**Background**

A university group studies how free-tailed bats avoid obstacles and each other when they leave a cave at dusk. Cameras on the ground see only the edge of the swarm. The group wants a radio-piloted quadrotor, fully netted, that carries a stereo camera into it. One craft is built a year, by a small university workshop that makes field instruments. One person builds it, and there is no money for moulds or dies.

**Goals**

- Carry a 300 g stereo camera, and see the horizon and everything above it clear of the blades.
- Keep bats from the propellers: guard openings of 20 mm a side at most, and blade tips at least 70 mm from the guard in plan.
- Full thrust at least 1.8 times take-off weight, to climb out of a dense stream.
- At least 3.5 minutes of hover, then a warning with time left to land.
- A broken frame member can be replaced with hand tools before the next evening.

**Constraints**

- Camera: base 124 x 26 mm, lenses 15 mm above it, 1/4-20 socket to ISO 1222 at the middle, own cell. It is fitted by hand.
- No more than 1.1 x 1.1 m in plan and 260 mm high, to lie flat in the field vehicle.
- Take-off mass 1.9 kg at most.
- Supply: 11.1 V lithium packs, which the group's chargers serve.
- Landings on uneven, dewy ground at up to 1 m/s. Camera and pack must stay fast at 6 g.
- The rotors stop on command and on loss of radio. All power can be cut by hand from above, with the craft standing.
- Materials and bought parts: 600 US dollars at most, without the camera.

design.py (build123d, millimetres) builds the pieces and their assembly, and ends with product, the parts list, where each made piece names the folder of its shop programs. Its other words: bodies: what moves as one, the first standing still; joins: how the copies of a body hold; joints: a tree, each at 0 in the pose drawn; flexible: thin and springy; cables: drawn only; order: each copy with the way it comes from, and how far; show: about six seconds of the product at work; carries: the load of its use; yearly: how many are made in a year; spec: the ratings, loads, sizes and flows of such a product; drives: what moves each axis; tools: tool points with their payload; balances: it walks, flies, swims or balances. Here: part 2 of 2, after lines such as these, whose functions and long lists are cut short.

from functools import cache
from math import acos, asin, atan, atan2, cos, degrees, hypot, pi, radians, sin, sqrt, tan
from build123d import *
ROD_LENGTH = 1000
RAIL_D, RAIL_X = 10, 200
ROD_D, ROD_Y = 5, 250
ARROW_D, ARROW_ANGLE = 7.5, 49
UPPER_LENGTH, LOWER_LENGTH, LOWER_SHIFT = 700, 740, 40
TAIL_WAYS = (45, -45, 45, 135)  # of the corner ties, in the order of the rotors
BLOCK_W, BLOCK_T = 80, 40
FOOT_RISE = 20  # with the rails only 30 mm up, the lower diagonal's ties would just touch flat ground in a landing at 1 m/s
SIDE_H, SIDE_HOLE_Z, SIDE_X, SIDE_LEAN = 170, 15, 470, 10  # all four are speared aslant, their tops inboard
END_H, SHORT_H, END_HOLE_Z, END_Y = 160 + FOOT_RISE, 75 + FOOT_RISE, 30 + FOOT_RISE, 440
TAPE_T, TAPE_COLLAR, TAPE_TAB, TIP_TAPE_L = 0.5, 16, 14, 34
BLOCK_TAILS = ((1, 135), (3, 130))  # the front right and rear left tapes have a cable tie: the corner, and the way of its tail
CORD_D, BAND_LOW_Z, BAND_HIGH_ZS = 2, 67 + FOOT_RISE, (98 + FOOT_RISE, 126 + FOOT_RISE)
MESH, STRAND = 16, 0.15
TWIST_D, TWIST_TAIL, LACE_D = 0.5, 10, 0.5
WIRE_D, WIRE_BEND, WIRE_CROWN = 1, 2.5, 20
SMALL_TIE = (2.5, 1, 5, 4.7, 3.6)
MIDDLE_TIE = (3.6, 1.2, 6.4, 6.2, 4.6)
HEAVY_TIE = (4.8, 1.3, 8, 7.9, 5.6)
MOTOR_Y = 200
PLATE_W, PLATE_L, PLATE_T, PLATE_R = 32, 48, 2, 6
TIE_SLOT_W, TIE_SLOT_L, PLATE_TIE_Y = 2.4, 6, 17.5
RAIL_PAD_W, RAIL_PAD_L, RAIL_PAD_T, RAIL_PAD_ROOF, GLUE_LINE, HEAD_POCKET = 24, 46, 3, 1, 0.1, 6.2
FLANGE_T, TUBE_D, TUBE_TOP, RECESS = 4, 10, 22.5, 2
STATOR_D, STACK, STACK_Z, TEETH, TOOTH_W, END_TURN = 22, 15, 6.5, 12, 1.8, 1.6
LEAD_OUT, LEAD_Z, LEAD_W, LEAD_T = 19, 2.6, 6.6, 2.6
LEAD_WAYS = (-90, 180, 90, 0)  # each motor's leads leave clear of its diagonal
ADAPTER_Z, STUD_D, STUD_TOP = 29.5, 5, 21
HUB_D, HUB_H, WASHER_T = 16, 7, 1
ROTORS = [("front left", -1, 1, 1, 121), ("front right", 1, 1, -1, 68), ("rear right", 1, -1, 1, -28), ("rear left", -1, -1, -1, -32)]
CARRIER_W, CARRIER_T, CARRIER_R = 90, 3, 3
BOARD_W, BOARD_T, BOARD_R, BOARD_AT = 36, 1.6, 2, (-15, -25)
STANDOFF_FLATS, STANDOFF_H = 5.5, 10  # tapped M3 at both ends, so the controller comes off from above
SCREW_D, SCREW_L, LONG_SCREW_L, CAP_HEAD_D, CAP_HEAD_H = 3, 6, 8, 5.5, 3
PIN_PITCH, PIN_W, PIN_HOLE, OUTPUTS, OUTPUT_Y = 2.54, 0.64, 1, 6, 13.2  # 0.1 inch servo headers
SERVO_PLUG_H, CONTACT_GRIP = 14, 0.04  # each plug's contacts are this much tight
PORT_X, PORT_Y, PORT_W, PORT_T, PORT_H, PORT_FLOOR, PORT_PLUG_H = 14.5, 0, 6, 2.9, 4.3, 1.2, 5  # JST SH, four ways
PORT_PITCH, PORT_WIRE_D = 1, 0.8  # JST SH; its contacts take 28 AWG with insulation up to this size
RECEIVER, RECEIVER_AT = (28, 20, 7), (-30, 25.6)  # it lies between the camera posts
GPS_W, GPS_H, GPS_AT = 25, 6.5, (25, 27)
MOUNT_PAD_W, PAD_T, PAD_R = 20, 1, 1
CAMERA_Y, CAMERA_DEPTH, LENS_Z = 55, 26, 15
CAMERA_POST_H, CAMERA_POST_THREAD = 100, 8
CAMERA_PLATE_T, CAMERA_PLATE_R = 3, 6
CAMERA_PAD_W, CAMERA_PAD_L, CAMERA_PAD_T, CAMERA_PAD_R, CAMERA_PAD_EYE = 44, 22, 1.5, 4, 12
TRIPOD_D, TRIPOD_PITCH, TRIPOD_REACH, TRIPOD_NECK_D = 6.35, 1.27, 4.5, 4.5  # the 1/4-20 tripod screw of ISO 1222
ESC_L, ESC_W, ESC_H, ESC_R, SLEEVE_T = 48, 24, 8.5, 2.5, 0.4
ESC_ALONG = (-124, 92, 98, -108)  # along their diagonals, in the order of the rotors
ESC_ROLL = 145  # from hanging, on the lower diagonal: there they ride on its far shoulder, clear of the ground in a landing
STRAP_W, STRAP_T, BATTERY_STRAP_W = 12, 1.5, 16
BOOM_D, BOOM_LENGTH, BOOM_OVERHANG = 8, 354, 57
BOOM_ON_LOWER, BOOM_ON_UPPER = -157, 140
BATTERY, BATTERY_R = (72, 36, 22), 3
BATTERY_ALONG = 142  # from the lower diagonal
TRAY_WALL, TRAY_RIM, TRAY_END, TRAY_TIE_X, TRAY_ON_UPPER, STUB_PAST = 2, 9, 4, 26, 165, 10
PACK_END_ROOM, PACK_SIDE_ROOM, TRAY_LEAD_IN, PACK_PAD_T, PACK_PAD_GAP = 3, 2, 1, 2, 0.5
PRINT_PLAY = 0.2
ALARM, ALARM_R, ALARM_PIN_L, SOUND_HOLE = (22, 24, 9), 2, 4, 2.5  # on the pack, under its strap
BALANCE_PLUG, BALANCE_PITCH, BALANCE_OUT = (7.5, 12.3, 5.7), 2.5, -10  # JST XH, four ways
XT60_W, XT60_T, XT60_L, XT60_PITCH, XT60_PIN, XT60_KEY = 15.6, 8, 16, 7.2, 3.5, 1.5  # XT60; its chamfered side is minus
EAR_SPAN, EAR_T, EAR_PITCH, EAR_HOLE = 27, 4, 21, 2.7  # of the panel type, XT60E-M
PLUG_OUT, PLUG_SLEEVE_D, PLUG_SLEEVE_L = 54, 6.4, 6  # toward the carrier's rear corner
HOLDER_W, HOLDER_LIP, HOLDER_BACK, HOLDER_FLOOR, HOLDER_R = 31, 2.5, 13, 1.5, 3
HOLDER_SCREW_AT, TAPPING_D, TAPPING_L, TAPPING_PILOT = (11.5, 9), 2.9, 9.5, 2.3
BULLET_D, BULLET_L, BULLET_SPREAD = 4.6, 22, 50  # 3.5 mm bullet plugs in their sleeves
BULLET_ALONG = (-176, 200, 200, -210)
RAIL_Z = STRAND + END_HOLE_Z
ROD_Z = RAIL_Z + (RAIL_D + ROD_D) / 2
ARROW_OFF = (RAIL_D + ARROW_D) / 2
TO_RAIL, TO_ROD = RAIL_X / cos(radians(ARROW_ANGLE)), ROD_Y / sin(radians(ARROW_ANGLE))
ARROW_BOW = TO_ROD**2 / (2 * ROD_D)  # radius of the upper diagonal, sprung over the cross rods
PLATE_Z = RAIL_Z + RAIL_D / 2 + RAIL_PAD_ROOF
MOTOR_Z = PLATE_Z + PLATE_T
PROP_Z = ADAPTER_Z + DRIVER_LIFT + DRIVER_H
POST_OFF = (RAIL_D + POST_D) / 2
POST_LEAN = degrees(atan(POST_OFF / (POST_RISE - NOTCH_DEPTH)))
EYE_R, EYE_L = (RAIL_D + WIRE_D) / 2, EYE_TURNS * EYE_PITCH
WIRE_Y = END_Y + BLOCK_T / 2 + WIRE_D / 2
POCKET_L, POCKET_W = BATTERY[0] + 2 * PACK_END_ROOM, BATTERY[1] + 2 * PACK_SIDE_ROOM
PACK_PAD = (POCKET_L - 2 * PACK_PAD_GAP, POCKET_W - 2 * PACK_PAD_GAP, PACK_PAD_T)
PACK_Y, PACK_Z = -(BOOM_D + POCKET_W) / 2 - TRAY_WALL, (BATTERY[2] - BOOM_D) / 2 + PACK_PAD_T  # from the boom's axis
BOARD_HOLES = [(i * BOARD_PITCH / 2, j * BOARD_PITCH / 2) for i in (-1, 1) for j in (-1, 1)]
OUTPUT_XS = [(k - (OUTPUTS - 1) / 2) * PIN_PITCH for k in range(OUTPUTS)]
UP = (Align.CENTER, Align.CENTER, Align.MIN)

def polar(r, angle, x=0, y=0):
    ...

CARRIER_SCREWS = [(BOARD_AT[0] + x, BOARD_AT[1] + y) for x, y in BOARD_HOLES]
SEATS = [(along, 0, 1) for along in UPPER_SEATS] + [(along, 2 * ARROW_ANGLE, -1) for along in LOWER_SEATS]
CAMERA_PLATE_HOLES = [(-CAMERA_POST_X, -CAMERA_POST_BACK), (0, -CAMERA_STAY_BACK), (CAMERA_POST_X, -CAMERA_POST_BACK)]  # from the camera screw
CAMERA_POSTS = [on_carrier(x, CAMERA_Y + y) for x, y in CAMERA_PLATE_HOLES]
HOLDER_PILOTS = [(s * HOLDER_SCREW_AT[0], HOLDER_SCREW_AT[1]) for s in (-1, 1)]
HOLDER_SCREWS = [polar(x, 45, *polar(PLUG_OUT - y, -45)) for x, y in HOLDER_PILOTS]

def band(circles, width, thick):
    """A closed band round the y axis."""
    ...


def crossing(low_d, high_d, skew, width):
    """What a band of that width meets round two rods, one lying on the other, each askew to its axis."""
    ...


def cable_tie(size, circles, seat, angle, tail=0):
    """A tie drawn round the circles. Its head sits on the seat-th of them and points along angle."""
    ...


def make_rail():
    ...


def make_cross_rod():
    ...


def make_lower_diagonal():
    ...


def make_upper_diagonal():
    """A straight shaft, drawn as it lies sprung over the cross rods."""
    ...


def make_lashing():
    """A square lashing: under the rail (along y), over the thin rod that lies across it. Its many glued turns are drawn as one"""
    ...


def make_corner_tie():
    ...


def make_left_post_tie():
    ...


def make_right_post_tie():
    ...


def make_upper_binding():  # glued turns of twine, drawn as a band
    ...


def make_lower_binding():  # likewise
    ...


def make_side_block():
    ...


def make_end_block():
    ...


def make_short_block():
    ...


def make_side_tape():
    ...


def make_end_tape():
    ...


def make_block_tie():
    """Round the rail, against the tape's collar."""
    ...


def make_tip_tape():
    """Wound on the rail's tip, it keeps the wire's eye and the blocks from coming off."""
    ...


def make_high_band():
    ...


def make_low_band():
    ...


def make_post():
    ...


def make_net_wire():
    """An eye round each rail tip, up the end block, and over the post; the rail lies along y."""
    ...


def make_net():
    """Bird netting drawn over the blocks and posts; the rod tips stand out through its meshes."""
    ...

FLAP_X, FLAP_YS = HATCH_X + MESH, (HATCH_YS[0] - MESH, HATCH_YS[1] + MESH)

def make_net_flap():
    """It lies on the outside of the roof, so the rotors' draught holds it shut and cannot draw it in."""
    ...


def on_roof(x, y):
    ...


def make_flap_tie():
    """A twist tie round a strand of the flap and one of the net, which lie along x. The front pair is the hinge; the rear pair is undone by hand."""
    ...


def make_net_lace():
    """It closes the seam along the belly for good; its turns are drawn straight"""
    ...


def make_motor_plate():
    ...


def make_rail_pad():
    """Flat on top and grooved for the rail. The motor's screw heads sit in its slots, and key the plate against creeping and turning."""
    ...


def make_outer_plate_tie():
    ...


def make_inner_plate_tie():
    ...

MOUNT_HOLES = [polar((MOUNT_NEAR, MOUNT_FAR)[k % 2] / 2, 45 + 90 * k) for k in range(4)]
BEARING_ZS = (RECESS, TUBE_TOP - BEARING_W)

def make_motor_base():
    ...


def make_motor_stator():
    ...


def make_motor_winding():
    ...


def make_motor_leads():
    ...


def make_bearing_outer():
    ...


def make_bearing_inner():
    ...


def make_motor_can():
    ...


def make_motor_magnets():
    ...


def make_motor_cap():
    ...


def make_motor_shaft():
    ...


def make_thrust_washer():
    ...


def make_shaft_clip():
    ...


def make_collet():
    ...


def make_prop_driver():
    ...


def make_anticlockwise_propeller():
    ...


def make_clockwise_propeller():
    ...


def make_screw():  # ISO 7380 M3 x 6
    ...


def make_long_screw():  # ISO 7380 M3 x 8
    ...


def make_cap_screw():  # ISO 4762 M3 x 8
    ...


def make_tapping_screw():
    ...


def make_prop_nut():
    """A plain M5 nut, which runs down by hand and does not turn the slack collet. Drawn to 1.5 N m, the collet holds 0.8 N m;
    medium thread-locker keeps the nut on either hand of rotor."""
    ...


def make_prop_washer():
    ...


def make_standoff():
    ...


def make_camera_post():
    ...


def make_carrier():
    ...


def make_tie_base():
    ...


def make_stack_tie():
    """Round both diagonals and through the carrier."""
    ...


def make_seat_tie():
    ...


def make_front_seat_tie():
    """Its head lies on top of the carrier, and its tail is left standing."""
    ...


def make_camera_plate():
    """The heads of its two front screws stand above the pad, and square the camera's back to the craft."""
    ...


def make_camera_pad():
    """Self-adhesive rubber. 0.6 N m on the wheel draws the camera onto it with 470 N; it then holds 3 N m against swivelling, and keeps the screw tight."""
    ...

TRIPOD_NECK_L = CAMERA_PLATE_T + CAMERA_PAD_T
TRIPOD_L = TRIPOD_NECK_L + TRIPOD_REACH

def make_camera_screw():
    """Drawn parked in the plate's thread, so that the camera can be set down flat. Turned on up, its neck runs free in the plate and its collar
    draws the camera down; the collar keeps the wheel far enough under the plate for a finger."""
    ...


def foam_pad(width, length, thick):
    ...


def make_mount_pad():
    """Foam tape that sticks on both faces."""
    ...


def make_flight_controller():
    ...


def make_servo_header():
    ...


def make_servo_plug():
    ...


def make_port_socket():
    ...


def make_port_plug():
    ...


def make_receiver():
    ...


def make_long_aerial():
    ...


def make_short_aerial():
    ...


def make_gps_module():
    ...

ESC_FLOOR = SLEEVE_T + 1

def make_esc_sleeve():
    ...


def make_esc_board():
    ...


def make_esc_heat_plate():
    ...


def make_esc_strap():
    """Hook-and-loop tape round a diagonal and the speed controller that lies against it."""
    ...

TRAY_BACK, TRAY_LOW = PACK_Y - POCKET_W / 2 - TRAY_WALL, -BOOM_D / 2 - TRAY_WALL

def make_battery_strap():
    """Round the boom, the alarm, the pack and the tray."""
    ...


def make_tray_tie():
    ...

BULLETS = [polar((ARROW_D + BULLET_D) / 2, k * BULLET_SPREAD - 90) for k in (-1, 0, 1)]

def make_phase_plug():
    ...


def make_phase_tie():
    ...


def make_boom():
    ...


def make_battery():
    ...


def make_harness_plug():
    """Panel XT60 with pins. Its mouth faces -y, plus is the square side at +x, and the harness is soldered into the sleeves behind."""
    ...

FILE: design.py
def make_battery_plug():
    """XT60 with sockets, in the harness plug's frame."""
    with BuildPart() as part:
        with Locations((0, -3 * XT60_L / 4, 0)):
            Box(XT60_W, XT60_L / 2, XT60_T)
        chamfer(part.edges().filter_by(Axis.Y).group_by(Axis.X)[0], XT60_KEY)
        with BuildSketch(Plane.XZ.offset(XT60_L / 2)):
            RectangleRounded(XT60_W - 2.4, XT60_T - 2.4, 1.5)
            with GridLocations(XT60_PITCH, 1, 2, 1):
                Circle((XT60_PIN - CONTACT_GRIP) / 2, mode=Mode.SUBTRACT)
        extrude(amount=-XT60_L / 2)
        with BuildSketch(Plane.XZ.offset(XT60_L)):
            with GridLocations(XT60_PITCH, 1, 2, 1):
                Circle(PLUG_SLEEVE_D / 2 - 0.6)
        extrude(amount=PLUG_SLEEVE_L / 2)
    return part.part


def make_plug_holder():
    """In the harness plug's frame. Screwed up under the carrier, it shuts the plug in; the ears bear on its pockets, pushed or pulled."""
    floor = Plane.XY.offset(-XT60_T / 2)
    with BuildPart() as part:
        with BuildSketch(floor.offset(-HOLDER_FLOOR)):
            with Locations((0, HOLDER_BACK)):
                RectangleRounded(HOLDER_W, HOLDER_BACK + EAR_T + HOLDER_LIP, HOLDER_R, align=(Align.CENTER, Align.MAX))
            with Locations(*HOLDER_PILOTS):
                Circle(TAPPING_PILOT / 2, mode=Mode.SUBTRACT)
        extrude(amount=HOLDER_FLOOR + XT60_T + PRINT_PLAY)
        with BuildSketch(floor):
            Rectangle(XT60_W + 2 * PRINT_PLAY, 3 * XT60_L)
            with Locations((0, -EAR_T / 2)):
                Rectangle(EAR_SPAN + 2 * PRINT_PLAY, EAR_T + 2 * PRINT_PLAY)
        extrude(amount=2 * XT60_T, mode=Mode.SUBTRACT)
    return part.part


def balance_pins(size):
    with BuildSketch() as pins:
        with Locations((0, BALANCE_PLUG[2] / 2)):
            with GridLocations(BALANCE_PITCH, 1, 4, 1):
                Rectangle(size, size)
    return pins.sketch


def make_balance_plug():
    contacts = balance_pins(PIN_W - CONTACT_GRIP)
    with BuildPart() as part:
        Box(*BALANCE_PLUG, align=UP)
        extrude(Plane.YZ.offset(BALANCE_PLUG[0] / 2) * contacts, amount=-ALARM_PIN_L - 0.5, mode=Mode.SUBTRACT)
    return part.part


def make_pack_alarm():
    """Its pins point to -x, and its two sounders to +x."""
    pins = balance_pins(PIN_W)
    with BuildPart() as part:
        with BuildSketch(Plane.YZ):
            RectangleRounded(*ALARM[1:], ALARM_R, align=(Align.CENTER, Align.MIN))
        extrude(amount=ALARM[0] / 2, both=True)
        extrude(Plane.YZ.offset(-ALARM[0] / 2) * pins, amount=-ALARM_PIN_L)
        with BuildSketch(Plane.YZ.offset(ALARM[0] / 2)):
            with Locations((0, ALARM[2] / 2)):
                with GridLocations(ALARM[1] / 2, 1, 2, 1):
                    Circle(SOUND_HOLE / 2)
        extrude(amount=-SOUND_HOLE, mode=Mode.SUBTRACT)
    return part.part


# ---------------------------------------------------------------- places

CENTRE = Pos(0, 0, RAIL_Z) * Rot(0, 0, -ARROW_ANGLE)
CARRIER_TOP = CENTRE * Pos(0, 0, CARRIER_T / 2)
BOARD = CARRIER_TOP * Pos(*BOARD_AT, STANDOFF_H)
HEADERS = [BOARD * Pos(x, OUTPUT_Y, BOARD_T) for x in OUTPUT_XS]
PORTS = [BOARD * Pos(s * PORT_X, PORT_Y, BOARD_T) for s in (-1, 1)]
RECEIVER_PLACE, GPS_PLACE = (CARRIER_TOP * Pos(*at, PAD_T) for at in (RECEIVER_AT, GPS_AT))
SEAT_PLACES = [CENTRE * Rot(0, 0, angle) * Pos(along, 0, 0) * Rot(90 - 90 * side, 0, 0) * Pos(0, 0, CARRIER_T / 2) for along, angle, side in SEATS]
CAMERA_SEAT = Pos(0, CAMERA_Y, RAIL_Z + CARRIER_T / 2 + CAMERA_POST_H + CAMERA_PLATE_T)
CAMERA_BASE = CAMERA_SEAT.position + (0, 0, CAMERA_PAD_T)
PLUG = CENTRE * Rot(0, 0, 45) * Pos(0, -PLUG_OUT, -(CARRIER_T + XT60_T) / 2 - PRINT_PLAY)


def on_upper(along):
    return CENTRE * Pos(along, 0, ARROW_OFF + along**2 / (2 * ARROW_BOW)) * Rot(0, -degrees(along / ARROW_BOW), 0)


def on_lower(along):
    return Pos(0, 0, RAIL_Z - ARROW_OFF) * Rot(0, 0, ARROW_ANGLE) * Pos(along, 0, 0)


# The boom lies on the lower diagonal and under the upper one.
BOOM_ENDS = [on_lower(BOOM_ON_LOWER).position + (0, 0, (ARROW_D + BOOM_D) / 2), on_upper(BOOM_ON_UPPER).position - (0, 0, (ARROW_D + BOOM_D) / 2)]
BOOM_WAY = BOOM_ENDS[1] - BOOM_ENDS[0]
BOOM_SKEW = degrees(atan2(BOOM_WAY.Y, BOOM_WAY.X))
BOOM = Pos(BOOM_ENDS[0]) * Rot(0, 0, BOOM_SKEW) * Rot(0, -degrees(asin(BOOM_WAY.Z / BOOM_WAY.length)), 0)
TRAY = BOOM * Pos(BATTERY_ALONG, 0, 0)
STUB_UNDER = on_upper(TRAY_ON_UPPER).position - (0, 0, (ARROW_D + BOOM_D) / 2)
BATTERY_PLACE = TRAY * Pos(0, PACK_Y, PACK_Z)
ALARM_PLACE = BATTERY_PLACE * Pos(0, 0, BATTERY[2] / 2)
BALANCE_PLACE = ALARM_PLACE * Pos(-(ALARM[0] + BALANCE_PLUG[0]) / 2, 0, 0)
UNDER_UPPER = Rot(0, 0, -90 - (ARROW_ANGLE - BOOM_SKEW) / 2)


def make_battery_tray():
    """About the boom's axis: a floor under boom and pack, a rim with a lead-in round the pack, and a stub as thick as the boom."""
    half, floor = POCKET_L / 2, -BOOM_D / 2
    stub = (TRAY.inverse() * Pos(STUB_UNDER)).position
    corner, length = (-half - TRAY_WALL, TRAY_BACK), 2 * half + TRAY_WALL + TRAY_END
    with BuildPart() as part:
        with BuildSketch(Plane.XY.offset(TRAY_LOW)):
            with Locations(corner):
                RectangleRounded(length, BOOM_D / 2 - TRAY_BACK, TRAY_WALL, align=Align.MIN)
        extrude(amount=TRAY_WALL)
        with BuildSketch(Plane.XY.offset(floor)):
            with Locations(corner):
                RectangleRounded(length, -BOOM_D / 2 - TRAY_BACK, TRAY_WALL, align=Align.MIN)
            with Locations((0, PACK_Y)):
                Rectangle(POCKET_L, POCKET_W, mode=Mode.SUBTRACT)
        extrude(amount=TRAY_RIM)
        chamfer(part.faces().sort_by(Axis.Z)[-1].inner_wires()[0].edges(), TRAY_LEAD_IN)
        with BuildSketch(Plane.YZ.offset(half + TRAY_WALL)):
            with Locations((stub.Y, stub.Z)):
                Circle(BOOM_D / 2)
        extrude(amount=stub.X + STUB_PAST - half - TRAY_WALL)
        with BuildSketch(Plane.XY.offset(TRAY_LOW)):
            with Locations(*[(s * TRAY_TIE_X, -BOOM_D / 2) for s in (-1, 1)]):
                Rectangle(SMALL_TIE[0] + 1, TRAY_WALL + PRINT_PLAY, align=(Align.CENTER, Align.MAX))
        extrude(amount=2 * BOOM_D, mode=Mode.SUBTRACT)
    return part.part


def make_pack_pad():
    """Self-adhesive sponge on the tray's floor."""
    return foam_pad(*PACK_PAD)


def make_stub_tie():
    return cable_tie(MIDDLE_TIE, crossing(BOOM_D, ARROW_D, (ARROW_ANGLE + BOOM_SKEW) / 2, MIDDLE_TIE[0]), 1, 0)


def make_boom_tape():
    return band(crossing(ARROW_D, BOOM_D, (ARROW_ANGLE - BOOM_SKEW) / 2, STRAP_W), STRAP_W, STRAP_T)


def make_boom_strap():
    return band(crossing(BOOM_D, ARROW_D, (ARROW_ANGLE + BOOM_SKEW) / 2, STRAP_W), STRAP_W, STRAP_T)


def seats(along):
    """A place on each arm's axis, x outward; what is fastened there lies toward -z. It hangs on the front left arm and rides on the others."""
    roll, back = Rot(ESC_ROLL, 0, 0), Rot(0, 0, 180)
    return [on_upper(along[0]) * back, on_lower(along[1]) * roll, on_upper(along[2]) * Rot(180, 0, 0), on_lower(along[3]) * roll * back]


ESC_SEATS, BULLET_SEATS = seats(ESC_ALONG), seats(BULLET_ALONG)
ESCS = [seat * Rot(180, 0, 0) * Pos(0, 0, ARROW_D / 2) for seat in ESC_SEATS]
CORNERS = [(i, j) for _, i, j, _, _ in ROTORS]
MOTORS = [Pos(i * RAIL_X, j * MOTOR_Y, MOTOR_Z) * Rot(0, 0, way) for (i, j), way in zip(CORNERS, LEAD_WAYS)]
BELLS = [Pos(i * RAIL_X, j * MOTOR_Y, MOTOR_Z) * Rot(0, 0, angle) for _, i, j, _, angle in ROTORS]
POST_FEET = [Pos(s * RAIL_X, 0, RAIL_Z) * Rot(0, 0, 90 - 90 * s) * Rot(0, -POST_LEAN, 0) for s in (-1, 1)]  # x outboard
POST_KNOTS = [foot * Rot(0, 90, 0) for foot in POST_FEET]
SIDE_BLOCKS = [Pos(i * SIDE_X, j * ROD_Y, ROD_Z) * Rot(0, 0, -90 * i) for i, j in CORNERS]  # on the rod, y outboard
END_BLOCKS = [Pos(i * RAIL_X, j * END_Y, RAIL_Z) * Rot(0, 0, 90 - 90 * j) for i, j in CORNERS]
SIDE_FEET = [at * Rot(SIDE_LEAN, 0, 0) * Pos(0, 0, -SIDE_HOLE_Z) for at in SIDE_BLOCKS]
END_FEET = [at * Pos(0, 0, -END_HOLE_Z) for at in END_BLOCKS]
BLOCK_TIES = [END_BLOCKS[k] * Pos(0, -3 * BLOCK_T / 2 - TAPE_COLLAR - SMALL_TIE[2] / 2, 0) * Rot(0, -way, 0) for k, way in BLOCK_TAILS]

if __name__ == "__main__":
    rail, cross_rod, lashing, corner_tie = make_rail(), make_cross_rod(), make_lashing(), make_corner_tie()
    upper_binding, lower_binding = make_upper_binding(), make_lower_binding()
    side_block, end_block, short_block = make_side_block(), make_end_block(), make_short_block()
    side_tape, end_tape, tip_tape, high_band = make_side_tape(), make_end_tape(), make_tip_tape(), make_high_band()
    block_tie, post, net_wire, flap_tie = make_block_tie(), make_post(), make_net_wire(), make_flap_tie()
    motor_plate, rail_pad, mount_pad = make_motor_plate(), make_rail_pad(), make_mount_pad()
    outer_tie, inner_tie, screw = make_outer_plate_tie(), make_inner_plate_tie(), make_screw()
    base, stator, winding, leads = make_motor_base(), make_motor_stator(), make_motor_winding(), make_motor_leads()
    bearing_outer, bearing_inner = make_bearing_outer(), make_bearing_inner()
    can, magnets, cap, shaft = make_motor_can(), make_motor_magnets(), make_motor_cap(), make_motor_shaft()
    thrust_washer, shaft_clip = make_thrust_washer(), make_shaft_clip()
    collet, driver, prop_washer, prop_nut = make_collet(), make_prop_driver(), make_prop_washer(), make_prop_nut()
    anticlockwise, clockwise = make_anticlockwise_propeller(), make_clockwise_propeller()
    tie_base, base_tie, board_post, camera_post = make_tie_base(), make_seat_tie(), make_standoff(), make_camera_post()
    long_screw, cap_screw, tapping_screw, tray_tie = make_long_screw(), make_cap_screw(), make_tapping_screw(), make_tray_tie()
    servo_plug, port_socket, port_plug = make_servo_plug(), make_port_socket(), make_port_plug()
    esc_sleeve, esc_board, esc_plate, esc_strap = make_esc_sleeve(), make_esc_board(), make_esc_heat_plate(), make_esc_strap()
    phase_plug, phase_tie = make_phase_plug(), make_phase_tie()

    assembly = Compound(children=[
        *[Pos(s * RAIL_X, 0, RAIL_Z) * Rot(0, 0, 90) * rail for s in (-1, 1)],  # Rail
        *[Pos(0, s * ROD_Y, ROD_Z) * cross_rod for s in (-1, 1)],  # Cross rod
        on_lower(LOWER_SHIFT) * make_lower_diagonal(),  # Lower diagonal-1
        on_upper(0) * make_upper_diagonal(),  # Upper diagonal-1
        *[Pos(i * RAIL_X, j * ROD_Y, RAIL_Z) * lashing for i, j in CORNERS],  # Lashing
        *[knot * lashing for knot in POST_KNOTS],  # Lashing
        *[Pos(i * RAIL_X, j * ROD_Y, RAIL_Z) * Rot(0, 0, way) * corner_tie for (i, j), way in zip(CORNERS, TAIL_WAYS)],  # Corner tie
        *[Pos(*polar(s * TO_ROD, -ARROW_ANGLE), ROD_Z) * Rot(0, 0, -90 - ARROW_ANGLE / 2) * upper_binding for s in (-1, 1)],  # Upper binding
        *[on_lower(s * TO_RAIL) * Rot(0, 0, -45 - ARROW_ANGLE / 2) * lower_binding for s in (-1, 1)],  # Lower binding
        *[Pos(i * RAIL_X, j * MOTOR_Y, PLATE_Z) * motor_plate for i, j in CORNERS],  # Motor plate
        *[Pos(i * RAIL_X, j * MOTOR_Y, PLATE_Z - RAIL_PAD_T) * rail_pad for i, j in CORNERS],  # Rail pad
        *[Pos(i * RAIL_X, j * (MOTOR_Y + PLATE_TIE_Y), RAIL_Z) * Rot(0, 0, 90 + 90 * i) * outer_tie for i, j in CORNERS],  # Outer plate tie
        *[Pos(i * RAIL_X, j * (MOTOR_Y - PLATE_TIE_Y), RAIL_Z) * Rot(0, 0, 90 - 90 * i) * inner_tie for i, j in CORNERS],  # Inner plate tie
        *[at * Pos(x, y, -PLATE_T) * Rot(180, 0, 0) * screw for at in MOTORS for x, y in MOUNT_HOLES],  # Screw
        *[at * base for at in MOTORS],  # Motor base
        *[at * stator for at in MOTORS],  # Motor stator
        *[at * winding for at in MOTORS],  # Motor winding
        *[at * leads for at in MOTORS],  # Motor leads
        *[at * Pos(0, 0, z) * bearing_outer for z in BEARING_ZS for at in MOTORS],  # Bearing outer ring
        *[at * Pos(0, 0, z) * bearing_inner for z in BEARING_ZS for at in BELLS],  # Bearing inner ring
        *[at * can for at in BELLS],  # Motor can
        *[at * magnets for at in BELLS],  # Motor magnets
        *[at * cap for at in BELLS],  # Motor cap
        *[at * shaft for at in BELLS],  # Motor shaft
        *[at * thrust_washer for at in BELLS],  # Thrust washer
        *[at * shaft_clip for at in BELLS],  # Shaft clip
        *[at * Pos(0, 0, ADAPTER_Z) * collet for at in BELLS],  # Collet
        *[at * Pos(0, 0, ADAPTER_Z) * driver for at in BELLS],  # Propeller driver
        *[at * Pos(0, 0, PROP_Z) * anticlockwise for at in BELLS[0::2]],  # Anticlockwise propeller
        *[at * Pos(0, 0, PROP_Z) * clockwise for at in BELLS[1::2]],  # Clockwise propeller
        *[at * Pos(0, 0, PROP_Z + HUB_H) * prop_washer for at in BELLS],  # Propeller washer
        *[at * Pos(0, 0, PROP_Z + HUB_H + WASHER_T) * prop_nut for at in BELLS],  # Propeller nut
        CARRIER_TOP * Pos(0, 0, -CARRIER_T) * make_carrier(),  # Carrier-1
        *[CENTRE * Rot(flip, 0, 0) * Pos(0, 0, CARRIER_T / 2) * tie_base for flip in (0, 180)],  # Tie base
        *[at * tie_base for at in SEAT_PLACES],  # Tie base
        *[at * Rot(0, 0, 90) * base_tie for at in SEAT_PLACES[:-1]],  # Seat tie
        SEAT_PLACES[-1] * Rot(0, 0, 90) * make_front_seat_tie(),  # Front seat tie-1
        Pos(0, 0, RAIL_Z) * Rot(0, 0, 90) * make_stack_tie(),  # Stack tie-1
        BOARD * make_flight_controller(),  # Flight controller-1
        *[CARRIER_TOP * Pos(x, y) * board_post for x, y in CARRIER_SCREWS],  # Standoff
        *[CARRIER_TOP * Pos(x, y, -CARRIER_T) * Rot(180, 0, 0) * long_screw for x, y in CARRIER_SCREWS + CAMERA_POSTS],  # Long screw
        *[BOARD * Pos(x, y, BOARD_T) * screw for x, y in BOARD_HOLES],  # Screw
        BOARD * Pos(0, OUTPUT_Y, BOARD_T) * make_servo_header(),  # Servo header-1
        *[at * Pos(0, 0, PIN_PITCH) * servo_plug for at in HEADERS[:4]],  # Servo plug
        *[at * port_socket for at in PORTS],  # Port socket
        *[at * Pos(0, 0, PORT_FLOOR) * port_plug for at in PORTS],  # Port plug
        *[at * Pos(0, 0, -PAD_T) * mount_pad for at in (RECEIVER_PLACE, GPS_PLACE)],  # Mount pad
        RECEIVER_PLACE * make_receiver(),  # Receiver-1
        RECEIVER_PLACE * make_long_aerial(),  # Long aerial-1
        RECEIVER_PLACE * make_short_aerial(),  # Short aerial-1
        GPS_PLACE * make_gps_module(),  # GPS module-1
        *[CARRIER_TOP * Pos(x, y) * camera_post for x, y in CAMERA_POSTS],  # Camera post
        CAMERA_SEAT * Pos(0, 0, -CAMERA_PLATE_T) * make_camera_plate(),  # Camera plate-1
        *[CAMERA_SEAT * Pos(x, y) * cap_screw for x, y in CAMERA_PLATE_HOLES],  # Cap screw
        CAMERA_SEAT * Pos(0, 0, -TRIPOD_L) * make_camera_screw(),  # Camera screw-1
        CAMERA_SEAT * make_camera_pad(),  # Camera pad-1
        *[at * esc_sleeve for at in ESCS],  # Speed controller sleeve
        *[at * esc_board for at in ESCS],  # Speed controller board
        *[at * esc_plate for at in ESCS],  # Speed controller heat sink
        *[seat * Rot(0, 0, 90) * esc_strap for seat in ESC_SEATS],  # Controller strap
        *[seat * Pos(0, y, z) * phase_plug for seat in BULLET_SEATS for y, z in BULLETS],  # Phase plug
        *[seat * Rot(0, 0, 90) * phase_tie for seat in BULLET_SEATS],  # Phase tie
        BOOM * Pos(BOOM_LENGTH / 2 - BOOM_OVERHANG, 0, 0) * make_boom(),  # Boom-1
        on_lower(BOOM_ON_LOWER) * Rot(0, 0, -90 - (ARROW_ANGLE - BOOM_SKEW) / 2) * make_boom_tape(),  # Boom tape-1
        Pos(BOOM_ENDS[1]) * UNDER_UPPER * make_boom_strap(),  # Boom strap-1
        TRAY * make_battery_tray(),  # Battery tray-1
        TRAY * Pos(0, PACK_Y, -BOOM_D / 2) * make_pack_pad(),  # Pack pad-1
        *[TRAY * Pos(s * TRAY_TIE_X, 0, 0) * Rot(0, 0, 90) * tray_tie for s in (-1, 1)],  # Tray tie
        Pos(STUB_UNDER) * UNDER_UPPER * make_stub_tie(),  # Stub tie-1
        BATTERY_PLACE * make_battery(),  # Battery-1
        BALANCE_PLACE * make_balance_plug(),  # Balance plug-1
        ALARM_PLACE * make_pack_alarm(),  # Pack alarm-1
        TRAY * Rot(0, 0, 90) * make_battery_strap(),  # Battery strap-1
        PLUG * make_harness_plug(),  # Harness plug-1
        PLUG * make_battery_plug(),  # Battery plug-1
        PLUG * make_plug_holder(),  # Plug holder-1
        *[CARRIER_TOP * Pos(x, y) * tapping_screw for x, y in HOLDER_SCREWS],  # Tapping screw
        *[at * side_block for at in SIDE_FEET],  # Side block
        *[at * end_block for at in END_FEET],  # End block
        *[at * Pos(0, -BLOCK_T, 0) * short_block for at in END_FEET],  # Short block
        *[at * Pos(0, -BLOCK_T / 2 / cos(radians(SIDE_LEAN)), 0) * side_tape for at in SIDE_BLOCKS],  # Side tape
        *[at * Pos(0, -3 * BLOCK_T / 2, 0) * end_tape for at in END_BLOCKS],  # End tape
        *[at * block_tie for at in BLOCK_TIES],  # Block tie
        *[at * Pos(0, BLOCK_T / 2 + WIRE_D + EYE_L + 0.1, 0) * Rot(-90, 0, 0) * tip_tape for at in END_BLOCKS],  # Tip tape
        Pos(RAIL_X, -WIRE_Y, BAND_LOW_Z) * Rot(-90, 0, 0) * make_low_band(),  # Low band-1
        *[Pos(RAIL_X, -WIRE_Y, z) * Rot(-90, 0, 0) * high_band for z in BAND_HIGH_ZS],  # High band
        *[foot * Pos(POST_OFF, 0, 0) * post for foot in POST_FEET],  # Post
        POST_KNOTS[0] * Rot(0, 0, -135) * make_left_post_tie(),  # Left post tie-1
        POST_KNOTS[1] * Rot(0, 0, 45) * make_right_post_tie(),  # Right post tie-1
        *[Pos(s * RAIL_X, 0, RAIL_Z) * net_wire for s in (-1, 1)],  # Net wire
        make_net(),  # Net-1
        Pos(0, 0, STRAND + LACE_D / 2) * Rot(0, 0, 90) * make_net_lace(),  # Net lace-1
        make_net_flap(),  # Net flap-1
        *[Pos(on_roof(s * (FLAP_X - MESH / 2), y)) * flap_tie for y in FLAP_YS for s in (-1, 1)],  # Flap tie
    ])

# ---------------------------------------------------------------- wiring


def cable(d, colours, start, way, end, gaps, cavities=None):
    """Wires side by side. They leave start along its x and reach end against its x, spread by the two gaps, and twist evenly on the way.
    Where the plug at the start has an empty way, cavities gives each wire's place in it, in gaps from its middle."""
    line = [start.position, *(Vector(p) + (0, 0, FOOT_RISE) for p in way), end.position]  # ways are listed for rails 30 mm up
    heads = [Plane(start).x_dir, *(((b - a).normalized() + (c - b).normalized()).normalized() for a, b, c in zip(line, line[1:], line[2:])), -Plane(end).x_dir]
    sides = [Plane(start).y_dir]
    for head in heads[1:]:
        sides.append((sides[-1] - head * sides[-1].dot(head)).normalized())
    twist = sides[-1].get_signed_angle(-Plane(end).y_dir, heads[-1]) / (len(line) - 1)
    spreads = [gaps[0], *[d + 0.3] * (len(way) - 1), *[(d + 0.3 + gaps[1]) / 2] * bool(way), gaps[1]]
    sides = [side.rotate(Axis((0, 0, 0), head), k * twist) * spread for k, (side, head, spread) in enumerate(zip(sides, heads, spreads))]
    abreast = [k - (len(colours) - 1) / 2 for k in range(len(colours))]
    rows = [cavities or abreast, *[abreast] * (len(line) - 1)]
    return [{"d": d, "finish": f"{colour} rubber", "through": [["frame", list(p + side * row[k]), list(head)] for p, side, head, row in zip(line, sides, heads, rows)]}
            for k, colour in enumerate(colours)]


RISING, BACK = Rot(0, -90, 0), Rot(0, 0, 180)
JOINT_Z = ESC_FLOOR + 3
SUPPLY_ENDS = [at * Pos(-ESC_L / 2, 0, JOINT_Z) * BACK for at in ESCS]
PHASE_ENDS = [at * Pos(ESC_L / 2, 0, JOINT_Z) for at in ESCS]
BULLET_PITCH, BULLET_DROP = BULLETS[2][0], (2 * BULLETS[1][1] + BULLETS[2][1]) / 3
HARNESS = PLUG * Pos(0, XT60_L / 2 + PLUG_SLEEVE_L, 0) * Rot(0, 0, 90)
PACK_WAY, BALANCE_WAY = [(-12, -122, 42), (-14, -102, 37)], [(-7, -143, 48), (6, -137, 60)]
RECEIVER_WAY, GPS_WAY = [(-46, 12, 56), (-42, 34, 48), (-28, 56, 42), (-17, 59, 37)], [(-4, -22, 56), (22, -22, 50), (42, -28, 46), (54, -22, 37)]
# Ways of the leads, in the order of the rotors; none hangs under the lower diagonal
SUPPLY_WAYS = [[(-14, -30, 22), (-27, -39, 23), (-45, -57, 34), (-61, -30, 31), (-54, 31, 24), (-58, 56, 27)],
               [(6, -25, 27), (36, 12, 22), (41, 35, 29)],
               [(4, -26, 22), (21, -21, 21), (35, -30, 24), (39, -43, 33)],
               [(-12, -29, 25), (-25, -31, 27), (-38, -39, 25)]]

OUTPUT_WAYS = [[], [], [(101, -116, 50)], [(-109, -118, 39)]]
PHASE_WAYS = [[(-146, 151, 29), (-176, 142, 33), (-196, 158, 40)],
              [(146, 180, 33), (158, 196, 40)],
              [(156, -166, 49), (180, -152, 48), (197, -162, 43)],
              [(-153, -180, 33), (-162, -195, 40)]]
SIGNAL_WAYS = [[(-19, 14, 71), (-38, 17, 72), (-58, 21, 56), (-54, 22, 42), (-52, 40, 30)],
               [(-6, -11, 75), (24, -31, 58), (48, -21, 54), (42, 3, 53), (38, 24, 40), (41, 44, 33)],
               [(-2, 8, 72), (26, -4, 58), (38, -22, 56), (30, -36, 52)],
               [(-30, -8, 72), (-58, -14, 54), (-54, -26, 38), (-48, -42, 31)]]
SIGNAL, PHASES = ("white", "red", "black"), ("red", "white", "black")

# Rails:
#   11.1 V: the 3S 1550 mAh 75 C pack gives 116 A. 14 AWG silicone leads take it to the XT60 (60 A), and from its cups an 18 AWG pair runs to each
#     25 A speed controller. Hover takes 18 A, full stick 4 x 14 A. As on all such craft the flight supply has no fuse and the pack no protection
#     board, since either would drop the craft; the pack is charged off the craft through its balance lead.
#   Cell watch: the alarm on the balance lead sounds at 3.5 V on any cell, after about 3.8 minutes of hover and with one left to land in.
#     The speed controllers' own cut-off is switched off, so that no rotor stops alone.
#   Phases: three 20 AWG leads from each speed controller, through 40 A bullet plugs, to its motor, 14 A at the peak; the rotor's place is read from them.
#     Two of the three are swapped at the plugs of each clockwise motor; all four sets are drawn alike
#   5 V, 2 A: from the speed controllers' regulators by their signal leads to outputs 1 to 4 of the flight controller,
#     and by its two ports to the receiver and the GPS module. Ways 1 to 4 of either port are ground (black), 5 V (red), data out (grey)
#     and data in (white). The receiver only sends, so way 3 of its plug stays empty.
#   3.3 V, 0.25 A: made on the flight controller for its processor, gyros and accelerometers. Its turn against the craft is set over USB,
#     whose data lines and 5 V pin have a TVS array at the socket.
#   The camera runs on its own cell and records on its own card.
#   Stop: disarming by the stick, loss of the radio signal or the processor's watchdog takes the pulses from all four speed controllers.
PACK_END = BATTERY_PLACE * Pos(-BATTERY[0] / 2, 0, 0)
CABLES = cable(3.4, ("red", "black"), PACK_END * Pos(0, 6, 0) * BACK, PACK_WAY, PLUG * Pos(0, -XT60_L - PLUG_SLEEVE_L / 2, 0) * Rot(0, 0, -90), (5, XT60_PITCH))
CABLES += cable(1.2, ("red", "blue", "yellow", "black"), PACK_END * Pos(0, BALANCE_OUT, 2) * BACK, BALANCE_WAY,
                BALANCE_PLACE * Pos(-BALANCE_PLUG[0] / 2, 0, BALANCE_PLUG[2] / 2) * BACK, (BALANCE_PITCH, BALANCE_PITCH))
for k in range(4):
    CABLES += cable(2.4, ("red", "black"), HARNESS, SUPPLY_WAYS[k], SUPPLY_ENDS[k], (XT60_PITCH, 16))
    CABLES += cable(1.8, PHASES, PHASE_ENDS[k], OUTPUT_WAYS[k], BULLET_SEATS[k] * Pos(-BULLET_L / 2, 0, BULLET_DROP) * Rot(0, 180, 0), (5, BULLET_PITCH))
    CABLES += cable(1.8, PHASES, BULLET_SEATS[k] * Pos(BULLET_L / 2, 0, BULLET_DROP) * Rot(180, 0, 0), PHASE_WAYS[k], MOTORS[k] * Pos(LEAD_OUT, 0, LEAD_Z) * Rot(180 * (k == 0), 0, 0), (BULLET_PITCH, 2))
    CABLES += cable(1, SIGNAL, HEADERS[k] * Pos(0, 0, PIN_PITCH + SERVO_PLUG_H) * RISING, SIGNAL_WAYS[k], SUPPLY_ENDS[k], (PIN_PITCH, 1.4))
PORT_ENDS = [at * Pos(0, 0, PORT_FLOOR + PORT_PLUG_H) * RISING for at in PORTS]
# The two sockets face opposite ways: from the board's USB edge the receiver's counts 1 to 4, and the GPS module's 4 to 1.
CABLES += cable(PORT_WIRE_D, ("black", "red", "white"), PORT_ENDS[0], RECEIVER_WAY, RECEIVER_PLACE * Pos(-RECEIVER[0] / 2, 0, RECEIVER[2] / 2) * BACK,
                (PORT_PITCH, PIN_PITCH), cavities=(-1.5, -0.5, 1.5))
CABLES += cable(PORT_WIRE_D, ("white", "grey", "red", "black"), PORT_ENDS[1], GPS_WAY, GPS_PLACE * Pos(GPS_W / 2, 0, 2), (PORT_PITCH, 1.2))

# ---------------------------------------------------------------- product

MOTOR = "brushless outrunner motor 2215, 750 KV, 11.1 V, 15 A, shaft 3.175"
PACK = "lithium polymer flight pack 3S, 11.1 V, 1550 mAh, 75 C, with balance lead"
ADAPTER = "collet propeller adapter, 3.175 shaft to M5"
ESC = "brushless speed controller 25 A, 11.1 V, programmable, with 5 V 2 A regulator"
RADIO = "radio receiver 2.4 GHz, 5 V, with failsafe and two whip aerials"
FOAM, LAMINATE = "#4cc6f0 plastic", "#8aa6a0 plastic"
FOUR = range(1, 5)
RAILS, RODS = [f"Rail-{(3 + i) // 2}" for i, _ in CORNERS], [f"Cross rod-{(3 + j) // 2}" for _, j in CORNERS]
DIAGONALS = ["Upper diagonal-1", "Lower diagonal-1"] * 2
PROPS = [f"{'Anticlockwise' if hand > 0 else 'Clockwise'} propeller-{k // 2 + 1}" for k, (_, _, _, hand, _) in enumerate(ROTORS)]


def bought(name, material, finish, grams, **more):
    return {"bought": name, "material": material, "finish": finish, "grams": grams, **more}


def tie(size, grams, finish="natural white nylon"):
    name = {SMALL_TIE: "2.5 x 100, nylon, 80 N", MIDDLE_TIE: "3.6 x 140, nylon, 180 N", HEAVY_TIE: "4.8 x 200, nylon, 220 N"}[size]
    return bought(f"cable tie {name}", "pa66", finish, grams, flexible=True)


def twine(grams):
    return bought("cotton twine, soaked in white glue", "cotton twine", "#b8bcb8 plastic", grams, flexible=True)


def cord(grams):
    return bought("braided cord 2", "polyester cord", "black fabric", grams, flexible=True)


def cloth_tape(grams):
    return bought("cloth adhesive tape, 50 wide", "fabric", "black fabric", grams, flexible=True)


def hook_tape(grams):
    return bought("hook-and-loop tape", "fabric", "#8fb8dc fabric", grams, flexible=True)


def spacer(height, thread, material, finish, grams):
    return bought(f"hexagon standoff M3 x {height}, female-female, 5.5 across flats, {material}", material, finish, grams,
                  threads=[{"male": False, "d": SCREW_D, "pitch": 0.5, "from": [0, 0, mouth], "to": [0, 0, end]} for mouth, end in ((0, thread), (height, height - thread))])


def copies(name, count):
    return [f"{name}-{n + 1}" for n in range(count)]


def fixed_parts(n):
    return [f"Motor {x}-{n}" for x in ("base", "stator", "winding", "leads")] + [f"Bearing outer ring-{m}" for m in (n, n + 4)]


def turning_parts(n):
    return [f"{x}-{n}" for x in ("Motor can", "Motor magnets", "Motor cap", "Motor shaft", "Thrust washer", "Shaft clip")] + [f"Bearing inner ring-{m}" for m in (n, n + 4)]


def put(names, way, travel=30):
    return {"put": names, "from": list(way), "travel": travel}


def wrap(names, how="tied"):
    return {"put": names, "in_place": how}


def tied(what, *held):
    return [[what, x, "tie"] for x in held]


ABOVE, BELOW = (0, 0, 1), (0, 0, -1)
SEAT_TIES = [*copies("Seat tie", 3), "Front seat tie-1"]
# Plugs hold by their contacts' springs and pull off by hand
# Hook-and-loop straps are closed on themselves and peel open
JOINS = [
    *tied("Upper binding-1", "Upper diagonal-1", "Cross rod-2"), *tied("Upper binding-2", "Upper diagonal-1", "Cross rod-1"),
    *tied("Lower binding-1", "Lower diagonal-1", "Rail-1"), *tied("Lower binding-2", "Lower diagonal-1", "Rail-2"),
    *tied("Stack tie-1", "Upper diagonal-1", "Lower diagonal-1"), *[[x, "Carrier-1", "glue"] for x in copies("Tie base", 6)],
    *[join for x, (_, _, side) in zip(SEAT_TIES, SEATS) for join in tied(x, DIAGONALS[side < 0], "Carrier-1")],
    *[[x, "Flight controller-1", "solder"] for x in ("Servo header-1", *copies("Port socket", 2))],
    *[[f"Port plug-{n}", f"Port socket-{n}", "press"] for n in (1, 2)],
    *[[f"Mount pad-{n}", x, "glue"] for n, unit in ((1, "Receiver-1"), (2, "GPS module-1")) for x in (unit, "Carrier-1")],
    ["Camera pad-1", "Camera plate-1", "glue"], ["Pack pad-1", "Battery tray-1", "glue"],
    ["Battery plug-1", "Harness plug-1", "press"], ["Balance plug-1", "Pack alarm-1", "press"],
    ["Boom tape-1", "Boom-1", "glue"], ["Boom tape-1", "Lower diagonal-1", "glue"], *tied("Boom strap-1", "Boom-1", "Upper diagonal-1"),
    *tied("Tray tie-1", "Boom-1", "Battery tray-1"), *tied("Tray tie-2", "Boom-1", "Battery tray-1"), *tied("Stub tie-1", "Upper diagonal-1", "Battery tray-1"),
    *tied("Battery strap-1", "Boom-1", "Battery tray-1", "Battery-1", "Pack alarm-1"),
    *tied("Lashing-5", "Rail-1", "Post-1"), *tied("Lashing-6", "Rail-2", "Post-2"),
    *tied("Left post tie-1", "Rail-1", "Lashing-5"), *tied("Right post tie-1", "Rail-2", "Lashing-6"),
    *tied("Net wire-1", "Rail-1"), *tied("Net wire-2", "Rail-2"), *tied("Block tie-1", "Rail-2"), *tied("Block tie-2", "Rail-1"),
    ["Net lace-1", "Net-1", "sew"], *[join for x in copies("Flap tie", 4) for join in tied(x, "Net-1", "Net flap-1")],
    *tied("Low band-1", "End block-3", "Short block-3"), *tied("High band-1", "End block-3"), *tied("High band-2", "End block-3"),
]
for n, rail_name, rod_name, diagonal in zip(FOUR, RAILS, RODS, DIAGONALS):
    JOINS += [
        *tied(f"Lashing-{n}", rail_name, rod_name), *tied(f"Corner tie-{n}", f"Lashing-{n}"),
        [f"Rail pad-{n}", rail_name, "glue"],
        *tied(f"Outer plate tie-{n}", rail_name, f"Motor plate-{n}"), *tied(f"Inner plate tie-{n}", rail_name, f"Motor plate-{n}"),
        [f"Collet-{n}", f"Motor shaft-{n}", "clamp"],  # the nut draws the collet into its cone, with no screw across the slit
        [f"Propeller nut-{n}", f"Collet-{n}", "glue"],  # medium thread-locker, which a spanner breaks to change a propeller
        [f"Servo plug-{n}", "Servo header-1", "press"],
        *tied(f"Controller strap-{n}", diagonal, f"Speed controller sleeve-{n}"),
        *tied(f"Phase tie-{n}", diagonal, *copies("Phase plug", 3 * n)[-3:]),
        [f"Side block-{n}", rod_name, "press"], [f"End block-{n}", rail_name, "press"], [f"Short block-{n}", rail_name, "press"],
        [f"Short block-{n}", f"End block-{n}", "glue"],  # hot-melt
        [f"Side tape-{n}", f"Side block-{n}", "glue"], [f"Side tape-{n}", rod_name, "glue"],
        [f"End tape-{n}", f"Short block-{n}", "glue"], [f"End tape-{n}", rail_name, "glue"], [f"Tip tape-{n}", rail_name, "glue"],
    ]

ORDER = [put(copies("Rail", 2), ABOVE), put(copies("Cross rod", 2), ABOVE), wrap(copies("Lashing", 4), "wound"), wrap(copies("Corner tie", 4)), put(copies("Rail pad", 4), ABOVE)]
for n in FOUR:
    ORDER += [
        {"group": f"drive {n}", "steps": [put(fixed_parts(n) + turning_parts(n), ABOVE), put([f"Motor plate-{n}"], BELOW), put(copies("Screw", 4 * n)[-4:], BELOW)]},
        put([f"@drive {n}"], ABOVE),
    ]
ORDER += [
    wrap(copies("Outer plate tie", 4) + copies("Inner plate tie", 4)),
    put(["Lower diagonal-1"], BELOW), wrap(copies("Lower binding", 2), "wound"),
    {"group": "controller", "steps": [put(["Flight controller-1"], ABOVE), put(["Servo header-1", *copies("Port socket", 2)], ABOVE)]},
    {"group": "inlet", "steps": [put(["Plug holder-1"], ABOVE), put(["Harness plug-1"], ABOVE)]},
    {"group": "centre", "steps": [
        put(["Carrier-1"], ABOVE), put([f"Tie base-{n}" for n in (1, 3, 4)], ABOVE), put([f"Tie base-{n}" for n in (2, 5, 6)], BELOW),
        put(copies("Standoff", 4) + copies("Camera post", 3), ABOVE), put(copies("Long screw", 7), BELOW),
        put(["@inlet"], BELOW), put(copies("Tapping screw", 2), ABOVE), put(copies("Mount pad", 2), ABOVE), put(["GPS module-1"], ABOVE)]},
    put(["@centre"], ABOVE), put(["Boom-1"], ABOVE), wrap(["Boom tape-1"], "wound"),
    put(["Upper diagonal-1"], ABOVE, 60), wrap(copies("Upper binding", 2), "wound"), wrap(["Stack tie-1", *SEAT_TIES]), wrap(["Boom strap-1"], "wound"),
    {"group": "tray", "steps": [put(["Battery tray-1"], ABOVE), put(["Pack pad-1"], ABOVE)]},
    put(["@tray"], BELOW), wrap([*copies("Tray tie", 2), "Stub tie-1"]),
    put(["@controller"], ABOVE), put(copies("Screw", 20)[-4:], ABOVE),
    *[put([f"Speed controller {x}-{n}" for x in ("sleeve", "board", "heat sink")], BELOW if n == 1 else ABOVE) for n in FOUR],
    wrap(copies("Controller strap", 4), "wound"),
    *[put(copies("Phase plug", 3 * n)[-3:], Plane(seat).z_dir * -1) for n, seat in zip(FOUR, BULLET_SEATS)], wrap(copies("Phase tie", 4)),
    *[put([x], ABOVE) for x in copies("Servo plug", 4)], put(copies("Port plug", 2), ABOVE),
    put(["Receiver-1", "Long aerial-1", "Short aerial-1"], ABOVE, 60),
    {"group": "camera seat", "steps": [put(["Camera plate-1"], ABOVE), put(["Camera screw-1"], BELOW), put(["Camera pad-1"], ABOVE)]},
    put(["@camera seat"], ABOVE), put(copies("Cap screw", 3), ABOVE),
]
for n, (i, j) in zip(FOUR, CORNERS):
    ORDER += [put([f"Short block-{n}"], (0, j, 0), 130), put([f"End block-{n}"], (0, j, 0), 90), put([f"Side block-{n}"], (i, 0, 0), 70)]
ORDER += [
    wrap(copies("Side tape", 4) + copies("End tape", 4), "wound"), wrap(copies("Block tie", 2)),
    put(["Post-1"], (-1, 0, 0)), put(["Post-2"], (1, 0, 0)), wrap(["Lashing-5", "Lashing-6"], "wound"), wrap(["Left post tie-1", "Right post tie-1"]),
    wrap(copies("Net wire", 2), "threaded"), wrap(copies("Tip tape", 4), "wound"), wrap(["Low band-1", *copies("High band", 2)]),
    *[put([f"Collet-{n}", f"Propeller driver-{n}"], ABOVE) for n in FOUR],
    put(PROPS, ABOVE), put(copies("Propeller washer", 4), ABOVE), put(copies("Propeller nut", 4), ABOVE),
    # The net is wrapped and laced on a dead craft. Pack and camera go in through the hatch, as before every flight;
    # the plug is the last work inside the guard, and the flap is shut from outside before the pilot arms.
    wrap(["Net-1"]), wrap(["Net lace-1"], "threaded"),
    {"put": ["Battery-1", "Balance plug-1"], "path": [[0, 0, 12], [-30, 0, 0], [0, 0, 220]]},
    {"put": ["Pack alarm-1"], "path": [list(Plane(TRAY).x_dir * 6), [0, 0, 220]]}, wrap(["Battery strap-1"], "wound"),
    {"put": ["Battery plug-1"], "path": [list(Plane(PLUG).y_dir * -12), [0, 0, 230]]},
    put(["Net flap-1"], ABOVE), wrap(copies("Flap tie", 4)),
]


def spin(turns, seconds, ahead=()):
    """All rotors turn on, each its own way; a rotor is half a turn ahead for each time that it is named."""
    return {"move": {f"{name} rotor": hand * (360 * turns + 180 * ahead.count(name)) for name, _, _, hand, _ in ROTORS}, "seconds": seconds, "steady": True}


PITCHING, YAWING = ("rear left", "rear right"), ("front left", "rear right")

product = {
    "name": "Research quadrotor",
    "yearly": 1,
    "pieces": {
        "Rail": bought("carbon fibre tube 10 x 8, 1 m stock length", "carbon fibre", "#35302e plastic", 44),
        "Cross rod": bought("carbon fibre rod 5, 1 m stock length", "carbon fibre", "#1c1e24 plastic", 30),
        "Lower diagonal": bought("carbon arrow shaft 7.5 x 740", "carbon fibre", "black plastic", 16),
        "Upper diagonal": bought("carbon arrow shaft 7.5 x 700", "carbon fibre", "black plastic", 15),
        "Lashing": twine(0.2),
        "Upper binding": twine(0.2),
        "Lower binding": twine(0.3),
        "Corner tie": tie(HEAVY_TIE, 1.2),
        "Outer plate tie": tie(MIDDLE_TIE, 0.6),
        "Inner plate tie": tie(MIDDLE_TIE, 0.4),
        "Stack tie": tie(MIDDLE_TIE, 0.7),
        "Phase tie": tie(SMALL_TIE, 0.2, "black nylon"),
        "Seat tie": tie(SMALL_TIE, 0.2, "black nylon"),
        "Front seat tie": tie(SMALL_TIE, 0.3),
        "Tray tie": tie(SMALL_TIE, 0.2, "black nylon"),
        "Stub tie": tie(MIDDLE_TIE, 0.4, "black nylon"),
        "Block tie": tie(SMALL_TIE, 0.3),
        "Left post tie": tie(MIDDLE_TIE, 0.7),
        "Right post tie": tie(MIDDLE_TIE, 0.7),
        "Low band": cord(0.8),
        "High band": cord(0.6),
        "Motor plate": {"folder": "motor_plate", "material": "phenolic laminate", "finish": LAMINATE},
        "Rail pad": {"folder": "rail_pad", "material": "PA12", "finish": "white plastic"},
        "Mount pad": {"folder": "mount_pad", "material": "foam", "finish": "white plastic"},
        "Screw": {"bought": "ISO7380 M3x6"},
        "Long screw": {"bought": "ISO7380 M3x8"},
        "Cap screw": {"bought": "ISO4762 M3x8"},
        "Tapping screw": {"bought": "TAPPING 2.9x9.5"},
        "Motor base": bought(MOTOR, "aluminium", "gold anodised", 6.5, threads=[{"male": False, "d": 3, "pitch": 0.5, "from": [x, y, 0], "to": [x, y, FLANGE_T]} for x, y in MOUNT_HOLES]),
        "Motor stator": bought(MOTOR, "electrical steel", "#3f7a55 paint", 19),
        "Motor winding": bought(MOTOR, "copper", "copper", 12),
        "Motor leads": bought(MOTOR, "copper in sleeving", "black rubber", 0.4),
        "Bearing outer ring": bought(MOTOR, "bearing steel", "steel", 0.45),
        "Bearing inner ring": bought(MOTOR, "bearing steel", "steel", 0.3),
        "Motor can": bought(MOTOR, "steel", "chrome", 13),
        "Motor magnets": bought(MOTOR, "neodymium", "nickel", 11),
        "Motor cap": bought(MOTOR, "aluminium", "gold anodised", 3.2),
        "Motor shaft": bought(MOTOR, "hardened steel", "steel", 2.4),
        "Thrust washer": bought(MOTOR, "brass", "brass", 0.04),
        "Shaft clip": bought(MOTOR, "spring steel", "blackened steel", 0.09),
        "Collet": bought(ADAPTER, "aluminium", "aluminium", 0.9, threads=[{"male": True, "d": STUD_D, "pitch": 0.8, "from": [0, 0, STUD_TOP - 9], "to": [0, 0, STUD_TOP]}]),
        "Propeller driver": bought(ADAPTER, "aluminium", "aluminium", 1),
        "Anticlockwise propeller": bought("propeller 12 x 4.5", "glass-filled nylon", "#26242a plastic", 15),
        "Clockwise propeller": bought("propeller 12 x 4.5, reverse pitch", "glass-filled nylon", "#26242a plastic", 15),
        "Propeller washer": {"bought": "ISO7089 M5"},
        "Propeller nut": {"bought": "ISO4032 M5"},
        "Carrier": {"folder": "carrier", "material": "phenolic laminate", "finish": LAMINATE},
        "Tie base": bought("cable tie base 13 x 13, self-adhesive", "pa66", "natural white nylon", 0.4),
        "Flight controller": {"folder": "flight_controller", "material": "FR4", "finish": "#1c3560 plastic"},
        "Standoff": spacer(STANDOFF_H, STANDOFF_H / 2, "brass", "brass", 1.76),
        "Camera post": spacer(CAMERA_POST_H, CAMERA_POST_THREAD, "aluminium", "black anodised", 6.8),
        "Camera plate": {"folder": "camera_plate", "material": "phenolic laminate", "finish": "#2a3040 plastic",
                         "threads": [{"male": False, "d": TRIPOD_D, "pitch": TRIPOD_PITCH, "from": [0, 0, 0], "to": [0, 0, CAMERA_PLATE_T]}]},
        "Camera pad": {"folder": "camera_pad", "material": "rubber EPDM", "finish": "black rubber"},
        "Camera screw": bought("captive camera screw 1/4-20, fluted wheel 35 with collar", "steel in nylon", "black plastic", 12,
                               threads=[{"male": True, "d": TRIPOD_D, "pitch": TRIPOD_PITCH, "from": [0, 0, TRIPOD_NECK_L], "to": [0, 0, TRIPOD_L]}]),
        "Servo header": bought("pin header 3x6, 2.54 mm pitch, 3 A", "brass in nylon", "black plastic", 1.1),
        "Servo plug": bought("servo plug, 3 ways at 2.54, keyed, 3 A", "nylon", "black plastic", 0.4),
        "Port socket": bought("JST SH socket BM04B, 4 ways, 1 A", "nylon", "white plastic", 0.08),
        "Port plug": bought("JST SH plug SHR-04V, 4 ways, 1 A", "nylon", "white plastic", 0.08),
        "Receiver": bought(RADIO, "ABS", "#20263a plastic", 5),
        "Long aerial": bought(RADIO, "coaxial wire", "white plastic", 0.3, flexible=True),
        "Short aerial": bought(RADIO, "coaxial wire", "white plastic", 0.2, flexible=True),
        "GPS module": bought("GPS module with patch aerial, 5 V", "ceramic on FR4", "#5a5058 plastic", 9),
        "Speed controller sleeve": bought(ESC, "PVC", "#a8202e plastic", 1.5),
        "Speed controller board": bought(ESC, "FR4 and copper", "#1f4a35 plastic", 9),
        "Speed controller heat sink": bought(ESC, "aluminium", "aluminium", 2.3),
        "Controller strap": hook_tape(0.7),
        "Phase plug": bought("bullet connector pair 3.5 mm, 40 A, in heat-shrink sleeve", "brass", "#23283a plastic", 1.2),
        "Boom": {"folder": "boom", "material": "bamboo", "finish": "bamboo"},
        "Boom tape": cloth_tape(0.8),
        "Boom strap": hook_tape(0.6),
        "Battery": bought(PACK, "lithium polymer", "#141a28 plastic", 130),
        "Balance plug": bought(PACK, "nylon", "white plastic", 0.5),
        "Pack alarm": bought("low-voltage alarm for 3S packs, 11.1 V, 3.5 V a cell, with two sounders of 100 dB", "FR4 in sleeving", "black plastic", 6),
        "Battery tray": {"folder": "battery_tray", "material": "PA12", "finish": "black plastic"},
        "Pack pad": {"folder": "pack_pad", "material": "foam", "finish": "black rubber"},
        "Battery strap": hook_tape(2),
        "Harness plug": bought("XT60E-M panel plug with pins, 60 A", "nylon and brass", "black plastic", 5),
        "Battery plug": bought("XT60 plug with sockets, 60 A", "nylon and brass", "black plastic", 3.5),
        "Plug holder": {"folder": "plug_holder", "material": "PA12", "finish": "black plastic"},
        "Side block": {"folder": "side_block", "material": "foam", "finish": FOAM},
        "End block": {"folder": "end_block", "material": "foam", "finish": FOAM},
        "Short block": {"folder": "short_block", "material": "foam", "finish": FOAM},
        "Side tape": cloth_tape(1.2),
        "End tape": cloth_tape(1.6),
        "Tip tape": cloth_tape(0.5),
        "Post": {"folder": "post", "material": "bamboo", "finish": "bamboo"},
        "Net wire": {"folder": "net_wire", "material": "mild steel S235", "finish": "blackened steel", "flexible": True},
        "Net": bought("bird netting, 16 mm mesh", "PP", "black plastic", 25, flexible=True),
        "Net flap": bought("bird netting offcut, 16 mm mesh", "PP", "black plastic", 0.5, flexible=True),
        "Net lace": bought("netting twine 0.5", "polyester cord", "black fabric", 0.2, flexible=True),
        "Flap tie": bought("twist tie, coated wire 0.5", "steel wire", "black plastic", 0.04, flexible=True),
    },
    "bodies": {"frame": ["Rail-1"], **{f"{name} rotor": turning_parts(n) + [prop] + [f"{x}-{n}" for x in ("Collet", "Propeller driver", "Propeller washer", "Propeller nut")]
                                       for n, (name, *_), prop in zip(FOUR, ROTORS, PROPS)}},
    "joins": JOINS,
    "joints": [{"name": f"{name} rotor", "type": "hinge", "on": "frame", "moves": f"{name} rotor", "at": [i * RAIL_X, j * MOTOR_Y, MOTOR_Z + STACK_Z], "axis": [0, 0, 1]} for name, i, j, _, _ in ROTORS],
    # 750 rpm/V gives 0.0127 N m an ampere: 10 A steady, 15 A in bursts. Hover with the camera, 1.72 kg, asks 0.09 N m at most; full stick is 5400 rpm, 0.17 N m and 8.2 N a rotor.
    "drives": [{"joint": f"{name} rotor", "by": [f"Motor stator-{n}", f"Motor magnets-{n}"], "rated": 0.12, "peak": 0.18, "speed": 5400 * 6, "brake": False} for n, (name, *_) in zip(FOUR, ROTORS)],
    "tools": [{"on": "Camera plate-1", "at": list(CAMERA_BASE), "payload_kg": 0.3}],  # the stereo camera
    "carries": [{"on": ["Camera plate-1"], "newtons": 3}],
    "balances": True,  # it flies
    "cables": CABLES,
    "order": ORDER,
    "show": [spin(1, 1.5), spin(4, 1.5), spin(8, 1.5, PITCHING), spin(12, 1.5, PITCHING + YAWING)],
    "spec": {"size": [ROD_LENGTH, ROD_LENGTH, 256], "grams": 1390,  # 1720 g at take-off, less the camera and the wiring
             "volts": 11.1,
             "loads": [*[{"on": prop, "newtons": 8.2, "way": ABOVE} for prop in PROPS], *[{"joint": f"{name} rotor", "newton_metres": 0.18} for name, *_ in ROTORS],
                       # camera and pack in a landing of 6 g, the camera in a knock as hard from the front or the side, and the pull that parts an XT60
                       *[{"on": "Camera plate-1", "newtons": 18, "way": way, "at": list(CAMERA_BASE + (0, 0, LENS_Z))} for way in (BELOW, (0, 1, 0), (1, 0, 0))],
                       {"on": "Battery tray-1", "newtons": 8, "way": BELOW},
                       {"on": "Harness plug-1", "newtons": 40, "way": list(Plane(PLUG).y_dir * -1)}]},
}
